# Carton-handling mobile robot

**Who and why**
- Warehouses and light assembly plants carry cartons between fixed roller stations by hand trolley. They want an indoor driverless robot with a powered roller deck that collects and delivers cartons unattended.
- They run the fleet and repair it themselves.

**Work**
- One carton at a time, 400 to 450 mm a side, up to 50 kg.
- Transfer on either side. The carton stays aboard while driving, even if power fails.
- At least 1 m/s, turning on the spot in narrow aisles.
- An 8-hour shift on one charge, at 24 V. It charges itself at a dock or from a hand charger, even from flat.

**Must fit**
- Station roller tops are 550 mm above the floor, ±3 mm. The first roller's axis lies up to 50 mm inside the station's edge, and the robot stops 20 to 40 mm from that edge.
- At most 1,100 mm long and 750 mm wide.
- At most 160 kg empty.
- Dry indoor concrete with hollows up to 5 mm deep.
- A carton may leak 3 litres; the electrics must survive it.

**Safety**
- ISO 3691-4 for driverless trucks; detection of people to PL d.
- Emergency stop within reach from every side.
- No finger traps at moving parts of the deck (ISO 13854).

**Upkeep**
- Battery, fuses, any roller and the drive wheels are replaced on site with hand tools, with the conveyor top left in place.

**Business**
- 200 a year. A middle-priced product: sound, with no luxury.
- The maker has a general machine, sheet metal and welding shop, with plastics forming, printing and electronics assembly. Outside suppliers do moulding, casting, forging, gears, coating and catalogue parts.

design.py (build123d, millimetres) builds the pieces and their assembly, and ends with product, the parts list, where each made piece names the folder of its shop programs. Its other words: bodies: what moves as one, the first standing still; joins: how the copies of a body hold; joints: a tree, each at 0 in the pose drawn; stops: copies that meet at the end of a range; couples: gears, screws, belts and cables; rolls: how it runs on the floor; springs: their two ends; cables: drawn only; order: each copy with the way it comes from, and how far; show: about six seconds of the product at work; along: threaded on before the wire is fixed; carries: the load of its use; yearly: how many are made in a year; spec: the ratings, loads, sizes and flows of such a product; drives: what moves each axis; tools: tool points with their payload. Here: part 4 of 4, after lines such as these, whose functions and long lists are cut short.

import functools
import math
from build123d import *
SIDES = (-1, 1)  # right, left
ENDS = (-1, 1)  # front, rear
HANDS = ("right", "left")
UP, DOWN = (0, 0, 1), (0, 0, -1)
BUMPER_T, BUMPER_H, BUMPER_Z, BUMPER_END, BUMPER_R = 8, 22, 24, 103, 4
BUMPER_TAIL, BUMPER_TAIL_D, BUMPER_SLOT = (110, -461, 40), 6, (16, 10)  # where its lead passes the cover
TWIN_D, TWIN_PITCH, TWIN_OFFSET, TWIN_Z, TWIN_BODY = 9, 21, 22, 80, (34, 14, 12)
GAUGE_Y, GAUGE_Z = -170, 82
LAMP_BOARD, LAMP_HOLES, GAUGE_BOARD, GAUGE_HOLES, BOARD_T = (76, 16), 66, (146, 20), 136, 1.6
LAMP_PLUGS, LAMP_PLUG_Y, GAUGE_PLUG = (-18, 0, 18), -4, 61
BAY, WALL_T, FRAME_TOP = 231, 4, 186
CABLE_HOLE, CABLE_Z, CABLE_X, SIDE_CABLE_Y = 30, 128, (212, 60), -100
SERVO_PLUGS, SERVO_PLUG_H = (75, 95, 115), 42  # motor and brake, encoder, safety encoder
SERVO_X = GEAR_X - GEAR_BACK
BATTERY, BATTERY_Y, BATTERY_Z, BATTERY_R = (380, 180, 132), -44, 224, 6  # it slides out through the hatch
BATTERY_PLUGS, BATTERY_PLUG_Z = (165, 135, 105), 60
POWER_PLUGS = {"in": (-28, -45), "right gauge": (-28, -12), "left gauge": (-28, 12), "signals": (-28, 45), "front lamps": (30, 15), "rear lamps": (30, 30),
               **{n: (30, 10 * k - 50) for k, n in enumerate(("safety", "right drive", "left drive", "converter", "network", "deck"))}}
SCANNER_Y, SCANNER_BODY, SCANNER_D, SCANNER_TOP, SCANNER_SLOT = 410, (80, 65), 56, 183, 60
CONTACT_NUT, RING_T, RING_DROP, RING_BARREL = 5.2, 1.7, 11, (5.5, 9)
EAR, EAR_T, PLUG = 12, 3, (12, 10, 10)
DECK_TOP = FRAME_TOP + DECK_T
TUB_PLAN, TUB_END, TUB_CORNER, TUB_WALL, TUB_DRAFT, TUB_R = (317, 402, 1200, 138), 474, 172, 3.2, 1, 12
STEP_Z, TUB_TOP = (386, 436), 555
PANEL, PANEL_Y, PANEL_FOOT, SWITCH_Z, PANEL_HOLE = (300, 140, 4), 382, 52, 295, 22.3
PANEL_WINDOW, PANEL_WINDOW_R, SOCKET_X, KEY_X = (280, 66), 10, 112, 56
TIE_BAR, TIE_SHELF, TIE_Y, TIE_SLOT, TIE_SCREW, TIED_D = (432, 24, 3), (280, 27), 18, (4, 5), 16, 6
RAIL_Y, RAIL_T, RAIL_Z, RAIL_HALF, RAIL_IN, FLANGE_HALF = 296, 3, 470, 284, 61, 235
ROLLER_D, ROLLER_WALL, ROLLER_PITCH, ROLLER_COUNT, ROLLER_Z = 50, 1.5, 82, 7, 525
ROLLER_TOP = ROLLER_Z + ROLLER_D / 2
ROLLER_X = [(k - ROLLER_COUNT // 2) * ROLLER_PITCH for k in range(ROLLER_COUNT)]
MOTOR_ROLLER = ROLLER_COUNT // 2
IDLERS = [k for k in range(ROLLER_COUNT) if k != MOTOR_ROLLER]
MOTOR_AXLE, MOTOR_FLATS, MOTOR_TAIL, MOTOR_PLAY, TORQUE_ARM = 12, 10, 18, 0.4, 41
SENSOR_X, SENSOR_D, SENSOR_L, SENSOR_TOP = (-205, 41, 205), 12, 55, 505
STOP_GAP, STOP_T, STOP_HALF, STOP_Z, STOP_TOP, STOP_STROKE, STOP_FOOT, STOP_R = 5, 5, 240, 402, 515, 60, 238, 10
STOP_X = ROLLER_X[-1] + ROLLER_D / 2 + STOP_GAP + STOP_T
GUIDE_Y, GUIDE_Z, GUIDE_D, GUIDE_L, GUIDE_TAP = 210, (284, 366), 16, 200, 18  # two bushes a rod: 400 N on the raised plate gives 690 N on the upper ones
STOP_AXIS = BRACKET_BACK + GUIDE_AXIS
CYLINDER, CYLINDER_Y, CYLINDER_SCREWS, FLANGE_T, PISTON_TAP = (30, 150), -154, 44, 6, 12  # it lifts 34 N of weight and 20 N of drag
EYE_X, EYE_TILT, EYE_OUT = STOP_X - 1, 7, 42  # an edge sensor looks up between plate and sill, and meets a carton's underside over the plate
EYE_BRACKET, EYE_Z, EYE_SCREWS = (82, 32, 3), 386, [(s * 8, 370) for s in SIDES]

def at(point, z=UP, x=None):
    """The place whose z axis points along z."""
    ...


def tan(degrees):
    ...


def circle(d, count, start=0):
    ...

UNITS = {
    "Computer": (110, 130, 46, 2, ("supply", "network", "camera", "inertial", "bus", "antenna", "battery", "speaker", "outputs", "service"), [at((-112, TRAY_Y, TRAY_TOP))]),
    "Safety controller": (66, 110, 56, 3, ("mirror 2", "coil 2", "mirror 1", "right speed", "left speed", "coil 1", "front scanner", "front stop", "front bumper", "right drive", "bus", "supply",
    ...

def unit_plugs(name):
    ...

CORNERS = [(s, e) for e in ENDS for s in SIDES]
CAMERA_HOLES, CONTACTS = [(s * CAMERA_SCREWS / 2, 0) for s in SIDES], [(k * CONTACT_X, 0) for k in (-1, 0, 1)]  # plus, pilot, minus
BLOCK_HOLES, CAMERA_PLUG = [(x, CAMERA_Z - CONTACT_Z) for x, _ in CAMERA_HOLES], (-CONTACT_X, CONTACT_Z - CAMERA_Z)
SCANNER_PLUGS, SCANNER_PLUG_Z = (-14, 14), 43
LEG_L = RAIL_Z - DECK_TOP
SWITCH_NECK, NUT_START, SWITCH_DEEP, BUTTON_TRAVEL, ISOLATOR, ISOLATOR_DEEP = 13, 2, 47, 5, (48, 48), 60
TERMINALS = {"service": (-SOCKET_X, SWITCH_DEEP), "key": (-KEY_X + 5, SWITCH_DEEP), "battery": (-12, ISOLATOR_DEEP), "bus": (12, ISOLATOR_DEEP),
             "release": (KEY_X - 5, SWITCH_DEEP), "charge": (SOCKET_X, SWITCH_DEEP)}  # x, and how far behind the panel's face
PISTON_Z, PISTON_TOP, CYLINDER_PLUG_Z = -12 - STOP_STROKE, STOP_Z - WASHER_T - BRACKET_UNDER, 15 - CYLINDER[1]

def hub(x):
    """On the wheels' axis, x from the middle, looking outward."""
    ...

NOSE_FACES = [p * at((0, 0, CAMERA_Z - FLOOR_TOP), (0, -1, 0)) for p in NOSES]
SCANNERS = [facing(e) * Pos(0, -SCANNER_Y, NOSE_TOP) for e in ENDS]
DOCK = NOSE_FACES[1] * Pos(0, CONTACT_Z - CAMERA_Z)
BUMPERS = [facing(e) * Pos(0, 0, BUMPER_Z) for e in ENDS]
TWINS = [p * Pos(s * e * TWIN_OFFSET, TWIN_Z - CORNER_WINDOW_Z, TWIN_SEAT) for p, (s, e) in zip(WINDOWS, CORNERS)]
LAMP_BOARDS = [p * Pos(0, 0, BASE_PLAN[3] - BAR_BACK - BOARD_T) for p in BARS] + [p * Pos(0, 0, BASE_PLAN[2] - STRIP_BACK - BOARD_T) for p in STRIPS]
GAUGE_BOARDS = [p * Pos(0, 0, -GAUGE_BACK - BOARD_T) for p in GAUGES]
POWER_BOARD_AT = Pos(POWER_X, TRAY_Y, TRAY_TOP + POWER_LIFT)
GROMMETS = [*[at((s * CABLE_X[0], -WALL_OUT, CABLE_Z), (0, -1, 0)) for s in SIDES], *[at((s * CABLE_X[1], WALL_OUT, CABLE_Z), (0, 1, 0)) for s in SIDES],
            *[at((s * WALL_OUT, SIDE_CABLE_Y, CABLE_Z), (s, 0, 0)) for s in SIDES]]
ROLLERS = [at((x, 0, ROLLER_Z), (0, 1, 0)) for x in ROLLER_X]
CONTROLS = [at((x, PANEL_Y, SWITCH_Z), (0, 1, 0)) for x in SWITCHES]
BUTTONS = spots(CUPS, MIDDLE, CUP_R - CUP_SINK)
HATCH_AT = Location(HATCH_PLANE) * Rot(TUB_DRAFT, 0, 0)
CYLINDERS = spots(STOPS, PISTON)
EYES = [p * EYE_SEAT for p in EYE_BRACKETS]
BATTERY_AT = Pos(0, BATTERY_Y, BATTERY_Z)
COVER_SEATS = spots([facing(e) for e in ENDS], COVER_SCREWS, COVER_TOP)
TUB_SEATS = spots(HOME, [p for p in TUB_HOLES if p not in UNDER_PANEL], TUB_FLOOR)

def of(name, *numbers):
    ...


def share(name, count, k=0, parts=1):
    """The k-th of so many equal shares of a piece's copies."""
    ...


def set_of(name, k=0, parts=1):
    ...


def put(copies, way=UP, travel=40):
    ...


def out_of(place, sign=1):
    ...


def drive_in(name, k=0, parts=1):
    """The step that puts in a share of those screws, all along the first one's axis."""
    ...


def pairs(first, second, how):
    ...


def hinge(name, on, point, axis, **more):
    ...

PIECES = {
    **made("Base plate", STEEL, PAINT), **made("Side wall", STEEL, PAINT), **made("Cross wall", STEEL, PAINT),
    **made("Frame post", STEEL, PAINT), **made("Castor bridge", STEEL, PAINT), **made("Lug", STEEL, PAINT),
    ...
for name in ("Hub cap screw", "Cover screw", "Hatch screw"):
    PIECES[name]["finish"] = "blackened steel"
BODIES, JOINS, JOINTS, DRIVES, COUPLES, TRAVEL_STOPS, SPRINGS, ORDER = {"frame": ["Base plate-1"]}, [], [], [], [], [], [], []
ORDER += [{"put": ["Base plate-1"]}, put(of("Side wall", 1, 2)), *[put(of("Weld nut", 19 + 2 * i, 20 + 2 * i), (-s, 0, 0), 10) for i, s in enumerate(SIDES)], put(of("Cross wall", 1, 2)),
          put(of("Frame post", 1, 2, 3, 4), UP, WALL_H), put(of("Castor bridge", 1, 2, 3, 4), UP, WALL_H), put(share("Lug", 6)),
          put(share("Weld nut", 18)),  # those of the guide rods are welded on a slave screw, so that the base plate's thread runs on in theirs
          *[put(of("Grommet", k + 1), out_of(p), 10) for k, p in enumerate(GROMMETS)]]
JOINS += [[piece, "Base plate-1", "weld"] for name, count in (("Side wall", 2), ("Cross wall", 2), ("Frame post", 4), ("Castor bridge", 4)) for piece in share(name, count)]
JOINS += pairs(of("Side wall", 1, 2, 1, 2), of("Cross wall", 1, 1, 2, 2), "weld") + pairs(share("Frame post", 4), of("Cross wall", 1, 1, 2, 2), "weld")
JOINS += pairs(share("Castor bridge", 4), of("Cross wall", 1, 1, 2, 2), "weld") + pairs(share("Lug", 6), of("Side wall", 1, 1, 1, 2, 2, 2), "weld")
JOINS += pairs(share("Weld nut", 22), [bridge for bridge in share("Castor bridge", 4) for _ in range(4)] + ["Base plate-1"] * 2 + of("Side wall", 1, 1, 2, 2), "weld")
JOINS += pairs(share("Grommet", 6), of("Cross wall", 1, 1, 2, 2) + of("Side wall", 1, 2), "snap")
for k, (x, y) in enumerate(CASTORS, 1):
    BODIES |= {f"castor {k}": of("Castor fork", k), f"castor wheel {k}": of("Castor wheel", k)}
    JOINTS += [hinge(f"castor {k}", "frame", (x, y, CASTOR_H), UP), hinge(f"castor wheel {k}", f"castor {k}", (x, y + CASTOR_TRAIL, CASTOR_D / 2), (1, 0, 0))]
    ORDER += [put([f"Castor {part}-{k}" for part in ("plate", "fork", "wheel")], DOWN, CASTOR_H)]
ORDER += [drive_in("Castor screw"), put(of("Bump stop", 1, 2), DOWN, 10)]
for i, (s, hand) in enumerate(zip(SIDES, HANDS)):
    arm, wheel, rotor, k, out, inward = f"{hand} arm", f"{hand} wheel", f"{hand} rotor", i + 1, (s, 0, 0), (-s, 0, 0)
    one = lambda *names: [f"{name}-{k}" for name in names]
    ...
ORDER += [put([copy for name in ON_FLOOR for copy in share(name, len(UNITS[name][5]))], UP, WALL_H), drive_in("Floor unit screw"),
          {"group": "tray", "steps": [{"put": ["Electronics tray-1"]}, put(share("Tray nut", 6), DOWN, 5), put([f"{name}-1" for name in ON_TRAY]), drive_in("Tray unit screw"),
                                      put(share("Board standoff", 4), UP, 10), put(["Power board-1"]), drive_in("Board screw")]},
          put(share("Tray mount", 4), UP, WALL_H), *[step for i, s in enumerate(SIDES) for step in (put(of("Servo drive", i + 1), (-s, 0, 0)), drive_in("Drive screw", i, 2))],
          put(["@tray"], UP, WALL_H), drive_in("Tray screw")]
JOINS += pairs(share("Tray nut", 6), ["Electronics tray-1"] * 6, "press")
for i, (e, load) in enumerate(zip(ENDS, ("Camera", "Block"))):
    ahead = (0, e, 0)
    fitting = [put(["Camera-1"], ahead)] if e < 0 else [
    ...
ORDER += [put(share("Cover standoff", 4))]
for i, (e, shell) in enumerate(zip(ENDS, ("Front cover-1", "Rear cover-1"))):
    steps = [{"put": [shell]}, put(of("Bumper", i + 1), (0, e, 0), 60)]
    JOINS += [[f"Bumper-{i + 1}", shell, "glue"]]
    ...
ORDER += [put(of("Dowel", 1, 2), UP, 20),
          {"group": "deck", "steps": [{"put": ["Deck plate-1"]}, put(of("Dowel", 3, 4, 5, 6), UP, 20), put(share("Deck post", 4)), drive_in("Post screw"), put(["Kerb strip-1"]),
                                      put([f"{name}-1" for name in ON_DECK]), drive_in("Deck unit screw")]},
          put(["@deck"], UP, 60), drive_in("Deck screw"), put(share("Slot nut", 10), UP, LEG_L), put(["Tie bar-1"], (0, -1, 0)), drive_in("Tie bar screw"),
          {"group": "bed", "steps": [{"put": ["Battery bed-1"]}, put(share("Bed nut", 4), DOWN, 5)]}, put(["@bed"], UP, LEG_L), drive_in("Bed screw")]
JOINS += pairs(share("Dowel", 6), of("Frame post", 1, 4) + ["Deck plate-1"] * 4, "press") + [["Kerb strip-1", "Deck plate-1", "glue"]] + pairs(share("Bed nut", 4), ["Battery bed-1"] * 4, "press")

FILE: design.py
for i, (s, hand) in enumerate(zip(SIDES, HANDS)):
    stop, k, rods, bushes = f"{hand} stop", i + 1, share("Stop rod", 4, i, 2), share("Guide bush", 4, i, 2) + share("Floating bush", 4, i, 2)
    case, rod, plate, sleeve, washers = f"Cylinder case-{k}", f"Cylinder rod-{k}", f"Stop plate-{k}", f"Piston sleeve-{k}", share("Piston washer", 4, i, 2)
    BODIES[stop] = [plate, rod, sleeve, *washers, *rods, *set_of("Stop screw", i, 2), f"Piston screw-{k}"]
    JOINTS += [{"name": stop, "type": "slide", "on": "frame", "moves": stop, "at": [s * STOP_AXIS, 0, STOP_Z], "axis": list(UP), "range": [0, STOP_STROKE]}]
    DRIVES += [{"joint": stop, "by": [case, rod], "rated": 100, "peak": 150, "speed": 60, "brake": True}]  # its screw locks itself
    ORDER += [{"group": stop, "steps": [{"put": of("Stop bracket", k)}, put([case, rod], DOWN), drive_in("Cylinder screw", i, 2), put(bushes, (s, 0, 0)), drive_in("Guide screw", i, 2),
                                        put(rods, UP, GUIDE_L), put(washers[:1]), put([plate]), drive_in("Stop screw", i, 2), put([sleeve]), put(washers[1:]), drive_in("Piston screw", i, 2)]},
              put([f"@{stop}"], (s, 0, 0), 100), drive_in("Bracket screw", i, 2)]


def fit_control(name, k, place, *head):
    return [put(of(name + " body", k) + list(head), out_of(place), 20), *[put(of(f"{name} {part}", k), out_of(place, -1), 15) for part in ("nut", "contacts") if f"{name} {part}" in PIECES]]


CONTROL_NAMES = ("Service socket", "Key switch", "Isolator", "Release button", "Charge socket")
ORDER += [put(["Tub-1"], UP, TUB_TOP - DECK_TOP), {"group": "panel", "steps": [{"put": ["Switch panel-1"]}, *[step for name, p in zip(CONTROL_NAMES, CONTROLS) for step in fit_control(name, 1, p)]]},
          {"put": ["@panel"], "path": [[0, 0, 1], [0, -24, 0], [0, 0, TUB_TOP - DECK_TOP]]},
          drive_in("Panel screw"), put(of("Large washer", *range(len(COVER_SEATS) + 1, len(COVER_SEATS + TUB_SEATS) + 1)), UP, 5), drive_in("Tub screw"),
          {"put": share("Cable tie", 6), "in_place": "tied"}, put(of("Sill", 1, 2), UP, 80), put(share("Rivet nut", 4), out_of(HATCH_AT), 20)]
for i, (s, hand) in enumerate(zip(SIDES, HANDS)):  # the edge sensors stand wider than the opening in the tub's floor
    ORDER += [{"group": f"{hand} edge", "steps": [{"put": of("Sensor bracket", i + 1)}, put(of("Edge sensor", i + 1), out_of(EYES[i]), SENSOR_L),
                                                  put(of("Edge sensor nut", i + 1), out_of(EYES[i]), SENSOR_L), put(of("Edge sensor nut", i + 3), out_of(EYES[i], -1))]},
              {"put": [f"@{hand} edge"], "path": [[0, 0, -90], [-s * 150, 0, 0], [0, 0, LEG_L]]}, drive_in("Sensor screw", i, 2)]
for i, hand in enumerate(HANDS):  # the battery slides in through the hatch, under the far clamp
    ORDER += [{"group": f"{hand} clamp", "steps": [{"put": of("Battery clamp", i + 1)}, put(of("Clamp foam", i + 1), DOWN, 20)]},
              *[put([piece], (1, 0, 0), 2 * TUB_PLAN[0]) for piece in ["Battery-1"][:i] + [f"@{hand} clamp"]], put(share("Washer", 8, i, 4), UP, 5), drive_in("Clamp screw", i, 2)]
JOINS += pairs(share("Clamp foam", 2), share("Battery clamp", 2), "glue")
ORDER += [{"group": "hatch", "steps": [{"put": ["Hatch-1"]}, put(["Hatch seal-1"], out_of(HATCH_AT, -1), 5)]}, put(["@hatch"], out_of(HATCH_AT), 10), drive_in("Hatch screw")]
for k, (button, place) in enumerate(zip(("front button", "rear button"), BUTTONS), 1):
    BODIES[button] = of("Emergency stop head", k)
    JOINTS += [{"name": button, "type": "slide", "on": "frame", "moves": button, "at": list(place.position), "axis": list(out_of(place, -1)), "range": [0, BUTTON_TRAVEL]}]
    ORDER += [{"group": button, "steps": [{"put": of("Button cup", k)}, *fit_control("Emergency stop", k, place, *BODIES[button])]}, put(["@" + button], out_of(place), 70)]
JOINS += pairs(share("Button cup", 2), ["Tub-1"] * 2, "glue") + pairs(share("Rivet nut", 4), ["Tub-1"] * 4, "crimp") + [["Hatch seal-1", "Hatch-1", "glue"]]
JOINS += pairs(of("Sill", 1, 2), ["Tub-1"] * 2, "glue") + pairs(share("Cable tie", 6), ["Tie bar-1"] * 6, "tie")

# Rollers: the middle one has the motor, and a belt links each of the others to its inner neighbour.
DRIVEN = f"roller {MOTOR_ROLLER + 1}"
BODIES[DRIVEN] = ["Motor roller tube-1"]
JOINTS += [hinge(f"roller {k + 1}", "frame", (x, 0, ROLLER_Z), (0, 1, 0)) for k, x in enumerate(ROLLER_X)]
DRIVES += [{"joint": DRIVEN, "by": ["Motor roller stator-1", "Motor roller tube-1"], "rated": 1.8, "peak": 4.5, "speed": round(math.degrees(610 / (ROLLER_D / 2)))}]
PULLEYS = {MOTOR_ROLLER: "Motor roller tube-1", **{k: f"Roller tube-{i + 1}" for i, k in enumerate(IDLERS)}}
for k in sorted(IDLERS, key=lambda k: abs(k - MOTOR_ROLLER)):
    nearer = k + (1 if k < MOTOR_ROLLER else -1)
    BODIES[f"roller {k + 1}"] = [PULLEYS[k]]
    COUPLES += [{"follows": f"roller {k + 1}", "drive": f"roller {nearer + 1}", "between": [PULLEYS[k], PULLEYS[nearer]], "belt": f"Belt-{min(k, nearer) + 1}"}]
JOINS += pairs(["Belt guard-1", "Tray end-1"], ["Drip tray-1"] * 2, "weld")  # TIG, tight all along
JOINS += pairs(share("Insert", 8), of("Cap", 1, 1, 1, 1, 2, 2, 2, 2), "press")  # set with heat
JOINS += pairs(share("Rail nut", 4), of("Rail", 1, 1, 2, 2), "press")
ORDER += [*[{"group": f"cap {i + 1}", "steps": [{"put": of("Cap", i + 1)}, put(share("Insert", 8, i, 2), DOWN, 10), put(share("Cap cleat", 4, i, 2), DOWN), drive_in("Cap screw", i, 2)]} for i in (0, 1)],
          *[{"group": f"rail {i + 1}", "steps": [{"put": of("Rail", i + 1)}, put(share("Rail nut", 4, i, 2), DOWN, 5)]} for i in (0, 1)],
          {"group": "conveyor", "steps": [
              {"put": ["Drip tray-1"]}, put(["Belt guard-1"], (0, -1, 0)), put(["Tray end-1"], (0, 1, 0)),
              put(share("Load sensor", 3), UP, SENSOR_L), put(share("Sensor seal", 3)), put(share("Sensor nut", 6, 0, 2)), put(share("Sensor nut", 6, 1, 2), DOWN),
              put(share("Tray seal", 4), UP, 5), *[put([f"@rail {i + 1}"], (0, e, 0), 70) for i, e in enumerate(ENDS)], drive_in("Drip tray screw"),
              put(["Motor roller stator-1", "Motor roller tube-1"], UP, 60),
              put(["Torque plate-1"], (0, 1, 0), 20), drive_in("Torque screw"), put(["Torque nut-1"], (0, -1, 0), 12), *[put(of("Axle nut", i + 1), (0, e, 0), 20) for i, e in enumerate(ENDS)]]},
          put(["@conveyor"], UP, 120), put(share("Rail seal", 4), UP, 80), drive_in("Rail screw"),
          *[put(of("Roller axle", k) + of("Roller tube", k), UP, 60) for k in (3, 2, 1, 4, 5, 6)],
          {"put": share("Belt", 6), "in_place": "wound"},  # endless: each roller is passed through its belts before it drops into its slots, from the middle outward
          put(["@cap 1"]), put(["@cap 2"]),
          *[{"put": set_of("Cleat screw", i, 2), "path": [[0, -e * 40, 0], [0, 0, 60]]} for i, e in enumerate(ENDS)]]


def socket(place, point=(0, 0, 0), way=UP, body="frame"):
    mouth = Plane(place * at(point, way))
    return body, mouth.origin, mouth.z_dir


def plug(name, which, k=0):
    x, y, z = unit_plugs(name)[which]
    return socket(UNITS[name][5][k], (x, y, z + PLUG[2]))


def cable(d, colour, start, end, *way):
    """A cable from plug to plug, bent round those corners. A number is the corner in line with the nearer plug:
    its height if the plug is upright, else its distance."""
    def in_line(plug, to):
        _, point, out = plug
        if isinstance(to, (int, float)):
            return point + out * ((to - point.Z) / out.Z if abs(out.Z) > 0.9 else to)
        return point + out * (Vector(to) - point).dot(out)
    corners = [start[1]]
    for p in (in_line(start, way[0]), *[Vector(p) for p in way if not isinstance(p, (int, float))], in_line(end, way[-1]), end[1]):
        if (p - corners[-1]).length > 0.1:
            corners.append(p)
    legs = [b - a for a, b in zip(corners, corners[1:])]
    turns = [0, *[tan(a.get_angle(b) / 2) for a, b in zip(legs, legs[1:])], 0]
    room = [(leg.length - 1) / max(turns[k] + turns[k + 1], 0.001) for k, leg in enumerate(legs)]
    points = [(start[1], legs[0])]
    for k in (k for k in range(1, len(legs)) if turns[k] > 0.01):
        reach = min(5 * d, room[k - 1], room[k]) * turns[k]
        points += [(corners[k] - legs[k - 1].normalized() * reach, legs[k - 1]), (corners[k] + legs[k].normalized() * reach, legs[k])]
    points.append((end[1], legs[-1]))
    return {"d": d, "finish": colour + " rubber", "through": [[start[0] if k < 2 else end[0], [round(v, 2) for v in p], [round(v, 4) for v in w.normalized()]] for k, (p, w) in enumerate(points)]}


def through(grommet, seat, before=25, after=25):
    """Outward through a grommet, in the middle of its bore (seat 0) or in one of six seats round it."""
    x, y = [(0, 0), *circle(16, 6)][seat]
    return [tuple((GROMMETS[grommet] * Pos(x, y, z)).position) for z in (-WALL_T - before, after)]


def trunk(name):
    """Forward under the battery's bed, then up and over the kerb to that plug of the deck module."""
    x = module(name)[1].X
    return (x, TRUNK_Y, TRUNK_Z), (x, TRUNK_Y, TRUNK_TOP), TRUNK_TOP


def branch(name):
    return socket(POWER_BOARD_AT, (*POWER_PLUGS[name], BOARD_T))


def pole(k):
    return socket(BATTERY_AT, (BATTERY_PLUGS[k], BATTERY[1] / 2 + PLUG[2], BATTERY_PLUG_Z), (0, 1, 0))


def terminal(name, rise=0):
    x, deep = TERMINALS[name]
    return socket(Location(), (x, PANEL_Y - deep, SWITCH_Z + rise), (0, -1, 0))


def scanner(k, n):
    return socket(SCANNERS[k], (SCANNER_PLUGS[n], SCANNER_BODY[0] / 2 + PLUG[2], SCANNER_PLUG_Z), (0, 1, 0))


def lamp(k, n):
    return socket(LAMP_BOARDS[k], (LAMP_PLUGS[n], LAMP_PLUG_Y, 0), DOWN)


def contact(k):
    return socket(DOCK, (CONTACTS[k][0], -RING_DROP, -CONTACT_NUT - RING_T - RING_BARREL[1]), DOWN)


def bumper(k):
    return socket(BUMPERS[k], (*BUMPER_TAIL[:2], BUMPER_TAIL[2] - BUMPER_Z), (0, 1, 0))


def stop_button(k):
    return socket(BUTTONS[k], (5, 0, -SWITCH_DEEP), DOWN)


def servo(k, n):
    return socket(hub(SERVO_X)[k], (0, SERVO_PLUG_H, -SERVO_PLUGS[n]), (0, 1, 0), HANDS[k] + " arm")


def cylinder(k):
    return socket(CYLINDERS[k], (-CYLINDER[0] / 2 - PLUG[2], 0, CYLINDER_PLUG_Z), (-1, 0, 0))


def load_sensor(k):
    return socket(Location(), (SENSOR_X[k], 0, SENSOR_TOP - SENSOR_L), DOWN)


def edge_sensor(k):
    return socket(EYES[k], (0, 0, EYE_BRACKET[2] + EYE_OUT - SENSOR_L), DOWN)


computer, safety, bus, switch, relay, module, card, fuse, diodes, contactor, drive = (functools.partial(plug, name) for name in (
    "Computer", "Safety controller", "Bus block", "Network switch", "Charge relay", "Deck module", "Roller card", "Main fuse", "Charge diodes", "Contactor", "Servo drive"))
FRONT_RIGHT, FRONT_LEFT, REAR_RIGHT, REAR_LEFT, SIDE = 0, 1, 2, 3, 4  # the grommets
CHANNEL = 225  # how far the cables run along the side walls
TRUNK_Y, TRUNK_Z, TRUNK_TOP = -180, 210, 262

# Supply rails and wiring
#   24 V main: battery (72 Ah, 100 A), 50 A fuse, isolator, bus block; 10 mm2 cores. The isolator is the bus block's only feed.
#   Charging: the dock (25 A, through the charge relay) and the panel's socket (20 A) meet in the charge diodes, and reach the battery through a
#     30 A fuse on its own side of the isolator. Switched off, the robot is dead and still charges; the diodes keep contacts and socket dead.
#     The dock feeds the relay's coil through the middle contact, so a flat battery charges. The relay's mirror contact and the socket's pilot
#     contact are inputs of the safety controller: while the hand charger's plug is in, the drives have no torque.
#   24 V switched: two contactors (100 A) in series, each with its coil on an output of the safety controller and its mirror contact on an input,
#     so that a welded one bars the reset. They feed the power stages of both servo drives (15 A, 35 A peak each, 2 x 4 mm2, 30 A fuses), the
#     roller card (3 A, 5 A peak) and the deck module's bridges for both cylinders (2 A).
#   24 V logic, never switched by the contactors: bus block to power board (10 A), with blade fuses for the safety controller and scanners (2 A),
#     each servo drive's logic, encoder and brake (2 A), the converter (3 A), the network switch (2 A), the deck module with its sensors (3 A),
#     and the lamps and gauges (2 A).
#   19 V: converter (3 A) to the computer; 5 V: the computer's USB ports (1 A each) to the camera, the inertial unit and the speaker.
# Each servo has a motor cable (three phases and the brake's pair, from its drive's safe brake output) and an encoder cable to its drive, and a
#   third cable from its safety encoder to the safety controller, which takes speed, direction and rest from that alone. It gives each drive stop,
#   safe torque off and brake release by wire. CAN, from the computer through both drives to the safety controller, carries no safety function.
# The motor roller (phases and Hall sensors) hangs on the roller card; the cylinders with their end switches, the three load sensors and the two
#   edge sensors on the deck module. Scanners, bumpers, key, and stop and release buttons (two channels each) are inputs of the safety
#   controller. There is no fan.
# Protective stop: a scanner or a bumper has the drives brake by motor into the battery; the contactors stay closed. Every ramp is held to the
#   rated torque, 147 N a tyre, which takes friction of 0.31 on a flat floor and 0.37 in a 5 mm hollow. At rest the torque goes off and the
#   brakes hold. Two seconds after the field is clear the robot goes on by itself. The computer asks for the docking field.
# Emergency stop: either button, or the key, gives the same ramp, then opens both contactors and so cuts all five drives; the key resets it.
# Brake release: with the key at push, the contactors open and the wheels at rest, the brakes lift for as long as the button is held. Letting go,
#   a stop button, a bumper, or more than 0.3 m/s drops them.
# The safety controller holds reverse to 0.3 m/s. From the middle load sensor on, the rollers bring a carton to the stop at 0.1 m/s (0.25 J).
# A load stop rises only while its edge sensor sees nothing, and on its way up must dim that sensor, which proves it. The robot leaves only with
#   both stops up, and after a hand-over only when the station reports the carton received.
# The cables to the covers' lamps and bumpers have loops, so that a cover slides out far enough to unplug it.
# Plugs latch; of the ties that bundle the harness only those at the panel's screw terminals are drawn
CABLES = [
    cable(6, "red", pole(0), fuse("in"), 53, 284),
    cable(TIED_D, "red", fuse("out"), terminal("battery"), 336, (100, 140, 336), (-12, 140, SWITCH_Z), 160),
    cable(TIED_D, "red", bus("plus"), terminal("bus"), SWITCH_Z, 124),
    cable(6, "black", pole(1), bus("minus"), 18, 150),
    cable(6, "red", bus("to contactor"), contactor("in", 1), 127, (36, 68, 174), 118),
    cable(6, "red", contactor("out", 1), contactor("in", 0), 130),
    cable(6, "red", contactor("out", 0), bus("switched"), 132, (-2, 36, 164), 146),
    cable(5, "red", bus("board"), branch("in"), 112),
    cable(7, "black", bus("right drive"), drive("supply", 0), 102, (19, 148, 170), (-100, 188, 160), 6),
    cable(7, "black", bus("left drive"), drive("supply", 1), 156, 58),
    cable(5, "black", bus("rollers"), card("supply"), 260),
    cable(4, "black", bus("stops"), module("bridges"), TRUNK_Z, *trunk("bridges")),
    cable(TIED_D, "red", terminal("charge"), diodes("socket"), 136, (133, 200, 258), 258),
    cable(3, "yellow", terminal("charge", 7), safety("pilot"), 160, (60, 176, 250), 220),
    cable(7, "red", relay("out"), diodes("dock"), *through(REAR_LEFT, 4, 9, 22)[::-1], (94, 227, 260), 260),
    cable(5, "red", diodes("out"), fuse("charge"), 258, (160, 170, 258), 258),
    cable(5, "black", diodes("minus"), bus("charge minus"), 256, (60, 210, 250), 200),
    cable(5, "red", relay("plus"), contact(0), 124, (45, 335, 124), 42),
    cable(5, "white", relay("coil"), contact(1), 112, (10, 340, 94), 42),
    cable(5, "black", relay("minus"), contact(2), 96, (-18, 355, 88), 28),
    cable(4, "yellow", safety("charge"), relay("mirror"), 162, (58, 147, 136), *through(REAR_LEFT, 3, -20, 54)),
    cable(4, "grey", safety("coil 1"), contactor("coil", 0), 140),
    cable(4, "yellow", safety("mirror 1"), contactor("mirror", 0), 132),
    cable(4, "grey", safety("coil 2"), contactor("coil", 1), 132),
    cable(4, "yellow", safety("mirror 2"), contactor("mirror", 1), 132),
    cable(4, "red", branch("safety"), safety("supply"), 108, (68, 96, 154), 126),
    cable(4, "red", branch("right drive"), drive("logic", 0), 190, (0, 108, 196), (-140, 125, 190), 40),
    cable(4, "red", branch("left drive"), drive("logic", 1), 90, (160, 125, 104), 24),
    cable(5, "red", branch("converter"), plug("Converter", "in"), 130, (88, 150, 120), *through(REAR_LEFT, 1, 30, 8), 156),
    cable(5, "red", computer("supply"), plug("Converter", "out"), 154, (-126, 118, 166), *through(REAR_RIGHT, 3, 51, 18), (-38, 298, 96), 118),
    cable(4, "red", branch("network"), switch("supply"), 124, (92, 220, 110), (-6, 215, 124), *through(REAR_RIGHT, 2, 20, 28)),
    cable(5, "red", branch("deck"), module("supply"), TRUNK_Z, (40, 40, TRUNK_Z), *trunk("supply")),
    cable(5, "grey", computer("outputs"), branch("signals"), 176, (-100, 205, 176), (50, 205, 176), 176),
    cable(4, "grey", computer("battery"), pole(2), 230, (-60, 84, 270), 22),
    cable(TIED_D, "green", computer("service"), terminal("service"), 200, (-SOCKET_X, 170, 240), (-SOCKET_X, 170, SWITCH_Z), 165),
    cable(4, "violet", computer("bus"), drive("bus in", 0), 132, 25),
    cable(4, "violet", drive("bus out", 0), drive("bus in", 1), 32, (-122, 156, 182), (0, 128, 180), (130, 126, 170), 20),
    cable(4, "violet", drive("bus out", 1), safety("bus"), 5, (128, 152, 109), 131),
    cable(4, "yellow", safety("right drive"), drive("safety", 0), 148, (-74, 126, 134), (-132, 112, 148), 20),
    cable(4, "yellow", safety("left drive"), drive("safety", 1), 124, (52, 168, 157), (123, 134, 140), 4),
    *[cable(8, "orange", servo(k, 0), drive("motor", k), 188, (s * 89, 47, 198), 22) for k, s in enumerate(SIDES)],
    *[cable(5, "green", servo(k, 1), drive("encoder", k), 178, (s * 90, 60, 166), (s * 106, 102, 144), 48) for k, s in enumerate(SIDES)],
    cable(5, "yellow", servo(0, 2), safety("right speed"), 180, (-66, 60, 170), 150),
    cable(5, "yellow", servo(1, 2), safety("left speed"), 190, (30, 60, 190), 170),
    cable(6, "yellow", safety("front stop"), stop_button(0), 148, (26, 17, 180), (122, -188, 226), (144, -228, 296), (190, -314, 460), 6),
    cable(6, "yellow", safety("rear stop"), stop_button(1), 380, (-160, 320, 400), 50),
    *[cable(TIED_D, "yellow", safety(name), terminal(name), 190, (x, 170, 240), (x, 170, SWITCH_Z), 165) for name, x in (("key", -51), ("release", 51))],
    cable(5, "yellow", safety("front scanner"), scanner(0, 0), 164, (-60, 34, 180), (-170, 46, 174), *through(FRONT_RIGHT, 1, CHANNEL - 42), (-208, -316, 127), 26),
    cable(5, "yellow", safety("rear scanner"), scanner(1, 0), 174, (-36, 190, 152), *through(REAR_RIGHT, 1, 4), 26),
    cable(3, "yellow", safety("front bumper"), bumper(0), 144, (96, 52, 178), *through(FRONT_LEFT, 5, CHANNEL - 50, 40), (102, -272, 108), (10, -322, 100), (44, -306, 74), (134, -360, 78), 60),
    cable(3, "yellow", safety("rear bumper"), bumper(1), 128, *through(REAR_LEFT, 2, 6, 36), (8, 312, 154), (-96, 298, 144), (-104, 348, 70), 34),
    cable(5, "green", switch("rear scanner"), scanner(1, 1), 110, (-45, 305, 120), 40),
    cable(5, "green", switch("front scanner"), scanner(0, 1), 110, *through(REAR_RIGHT, 6, 41, 37)[::-1], (-102, 239, 192), (-192, 2, 188), *through(FRONT_RIGHT, 3, CHANNEL - 28), (-142, -313, 151), 61),
    cable(5, "green", computer("network"), switch("computer"), 128, (-72, 110, 128), *through(REAR_RIGHT, 0, 39, 31), 124),
    cable(5, "green", switch("deck"), module("network"), *through(REAR_RIGHT, 5, 60)[::-1], (-62, 150, TRUNK_Z), *trunk("network")),
    cable(5, "blue", computer("camera"), socket(NOSE_FACES[0], (*CAMERA_PLUG, -PLUG[2]), DOWN), 146, (-164, 60, 146), *through(FRONT_RIGHT, 2, CHANNEL - 18), (-130, -294, 108), 62),
    cable(4, "blue", computer("inertial"), plug("Inertial unit", "out"), 126, (-112, 90, 126), (-130, 40, 126), *through(FRONT_RIGHT, 6, CHANNEL - 20)),
    cable(4, "blue", computer("speaker"), plug("Speaker", "in"), 130, (-173, 146, 110), (-142, 34, 118), *through(FRONT_RIGHT, 5, CHANNEL - 2, 46), (-118, -264, 100), 100),
    cable(3, "black", computer("antenna"), plug("Antenna", "feed"), 245),
    cable(4, "grey", card("control"), module("card"), 246, (22, 198, 244), (-2, 24, TRUNK_Z), *trunk("card")),
    cable(6, "black", card("motor"), socket(ROLLERS[MOTOR_ROLLER], (0, 0, RAIL_Y + MOTOR_TAIL)), 400, (0, 345, 400), 31),
    cable(5, "black", cylinder(0), module("right cylinder"), 50, (-150, 80, TRUNK_Z), *trunk("right cylinder")),
    cable(5, "black", cylinder(1), module("left cylinder"), 60, 260),
    *[cable(4, "black", module(f"sensor {k + 1}"), load_sensor(k), 400) for k in range(len(SENSOR_X))],
    *[cable(4, "black", edge_sensor(k), module(hand + " edge"), 370, (s * 296, -250, 376), (s * 240, -300, 340), 290) for k, (s, hand) in enumerate(zip(SIDES, HANDS))],
    cable(4, "white", branch("front lamps"), lamp(1, 2), 112, (170, 130, 112), (172, 50, 128), *through(FRONT_LEFT, 0, CHANNEL - 20), (90, -262, 126), (90, -305, 126), (222, -305, 126), 30),
    cable(4, "white", lamp(1, 0), lamp(5, 2), 30, (200, -335, 130), 50),
    cable(4, "white", lamp(5, 0), lamp(4, 2), 100),
    cable(4, "white", lamp(4, 0), lamp(0, 2), 50, (-200, -335, 130), 30),
    cable(4, "white", branch("rear lamps"), lamp(3, 0), 120, *through(REAR_LEFT, 6, 22), (290, 258, 124), (290, 298, 124), (180, 298, 124), (180, 345, 124), 30),
    cable(4, "white", lamp(3, 2), lamp(2, 0), 30, (180, 325, 144), (-180, 325, 144), 30),
    *[cable(3, "white", lamp(k, 1), socket(TWINS[k], (0, 0, -TWIN_BODY[2]), DOWN), 24, (s * 272, e * 322, 122), (s * 284, e * 300, 104), 14) for k, (s, e) in enumerate(CORNERS)],
    *[cable(4, "white", branch(hand + " gauge"), socket(GAUGE_BOARDS[k], (s * GAUGE_PLUG, 0, 0), DOWN), 133 - 33 * k, (s * 55, 38, 158 - 6 * k), (s * 144, 4, 166), (s * 226, -36, 174), (s * 227, -86, 168),
            *through(SIDE + k, 0, 10, 18), (s * 254, -182, 132), (s * 294, -182, 132), (s * 290, GAUGE_Y + GAUGE_PLUG, CABLE_Z)) for k, (s, hand) in enumerate(zip(SIDES, HANDS))],
]

PAYLOAD = 50
product = {
    "name": "Roller-deck mobile robot",
    "yearly": 200,
    "pieces": PIECES, "bodies": BODIES, "joins": JOINS, "joints": JOINTS, "drives": DRIVES, "couples": COUPLES, "stops": TRAVEL_STOPS, "springs": SPRINGS,
    "rolls": {"along": [0, -1, 0], "wheels": [[f"{hand} wheel", f"Tyre-{k}"] for k, hand in enumerate(HANDS, 1)] + [[f"castor wheel {k}", f"Castor wheel-{k}"] for k in range(1, 5)]},
    "tools": [{"on": "Motor roller stator-1", "at": [0, 0, ROLLER_TOP], "payload_kg": PAYLOAD}],  # the carton's middle lies on the middle roller, square over its fixed axle
    "carries": [{"on": ["Motor roller stator-1", *of("Roller axle", 2, 3, 4, 5)], "newtons": 10 * PAYLOAD}],  # it lies on these five rollers' tubes, square over their axles
    "cables": CABLES, "order": ORDER,
    "show": [{"move": {"left stop": STOP_STROKE}, "seconds": 1}, {"move": {DRIVEN: 1080}, "seconds": 1, "steady": True}, {"move": {"right stop": STOP_STROKE}, "seconds": 1},
             {"light": True, "move": {"roll": 700}, "seconds": 2}, {"move": {"left stop": 0}, "seconds": 1}, {"move": {DRIVEN: 2160}, "seconds": 1, "steady": True}],
    "spec": {"grams": 125000, "volts": 24, "run_hours": 8,
             "loads": [{"on": "Roller tube-1", "newtons": 10 * PAYLOAD / 2, "way": list(DOWN), "at": [ROLLER_X[0], 0, ROLLER_TOP]},
                       {"on": "Stop plate-2", "newtons": 400, "way": [1, 0, 0], "at": [STOP_X - STOP_T, 0, STOP_TOP + STOP_STROKE - 10]},  # raised; twice what the rollers push a carton with
                       {"on": "Button cup-1", "newtons": 250, "way": list(out_of(BUTTONS[0], -1)), "at": list(BUTTONS[0].position)},
                       {"on": "Switch panel-1", "newtons": 250, "way": [0, -1, 0], "at": [SOCKET_X, PANEL_Y, SWITCH_Z]}]},
}
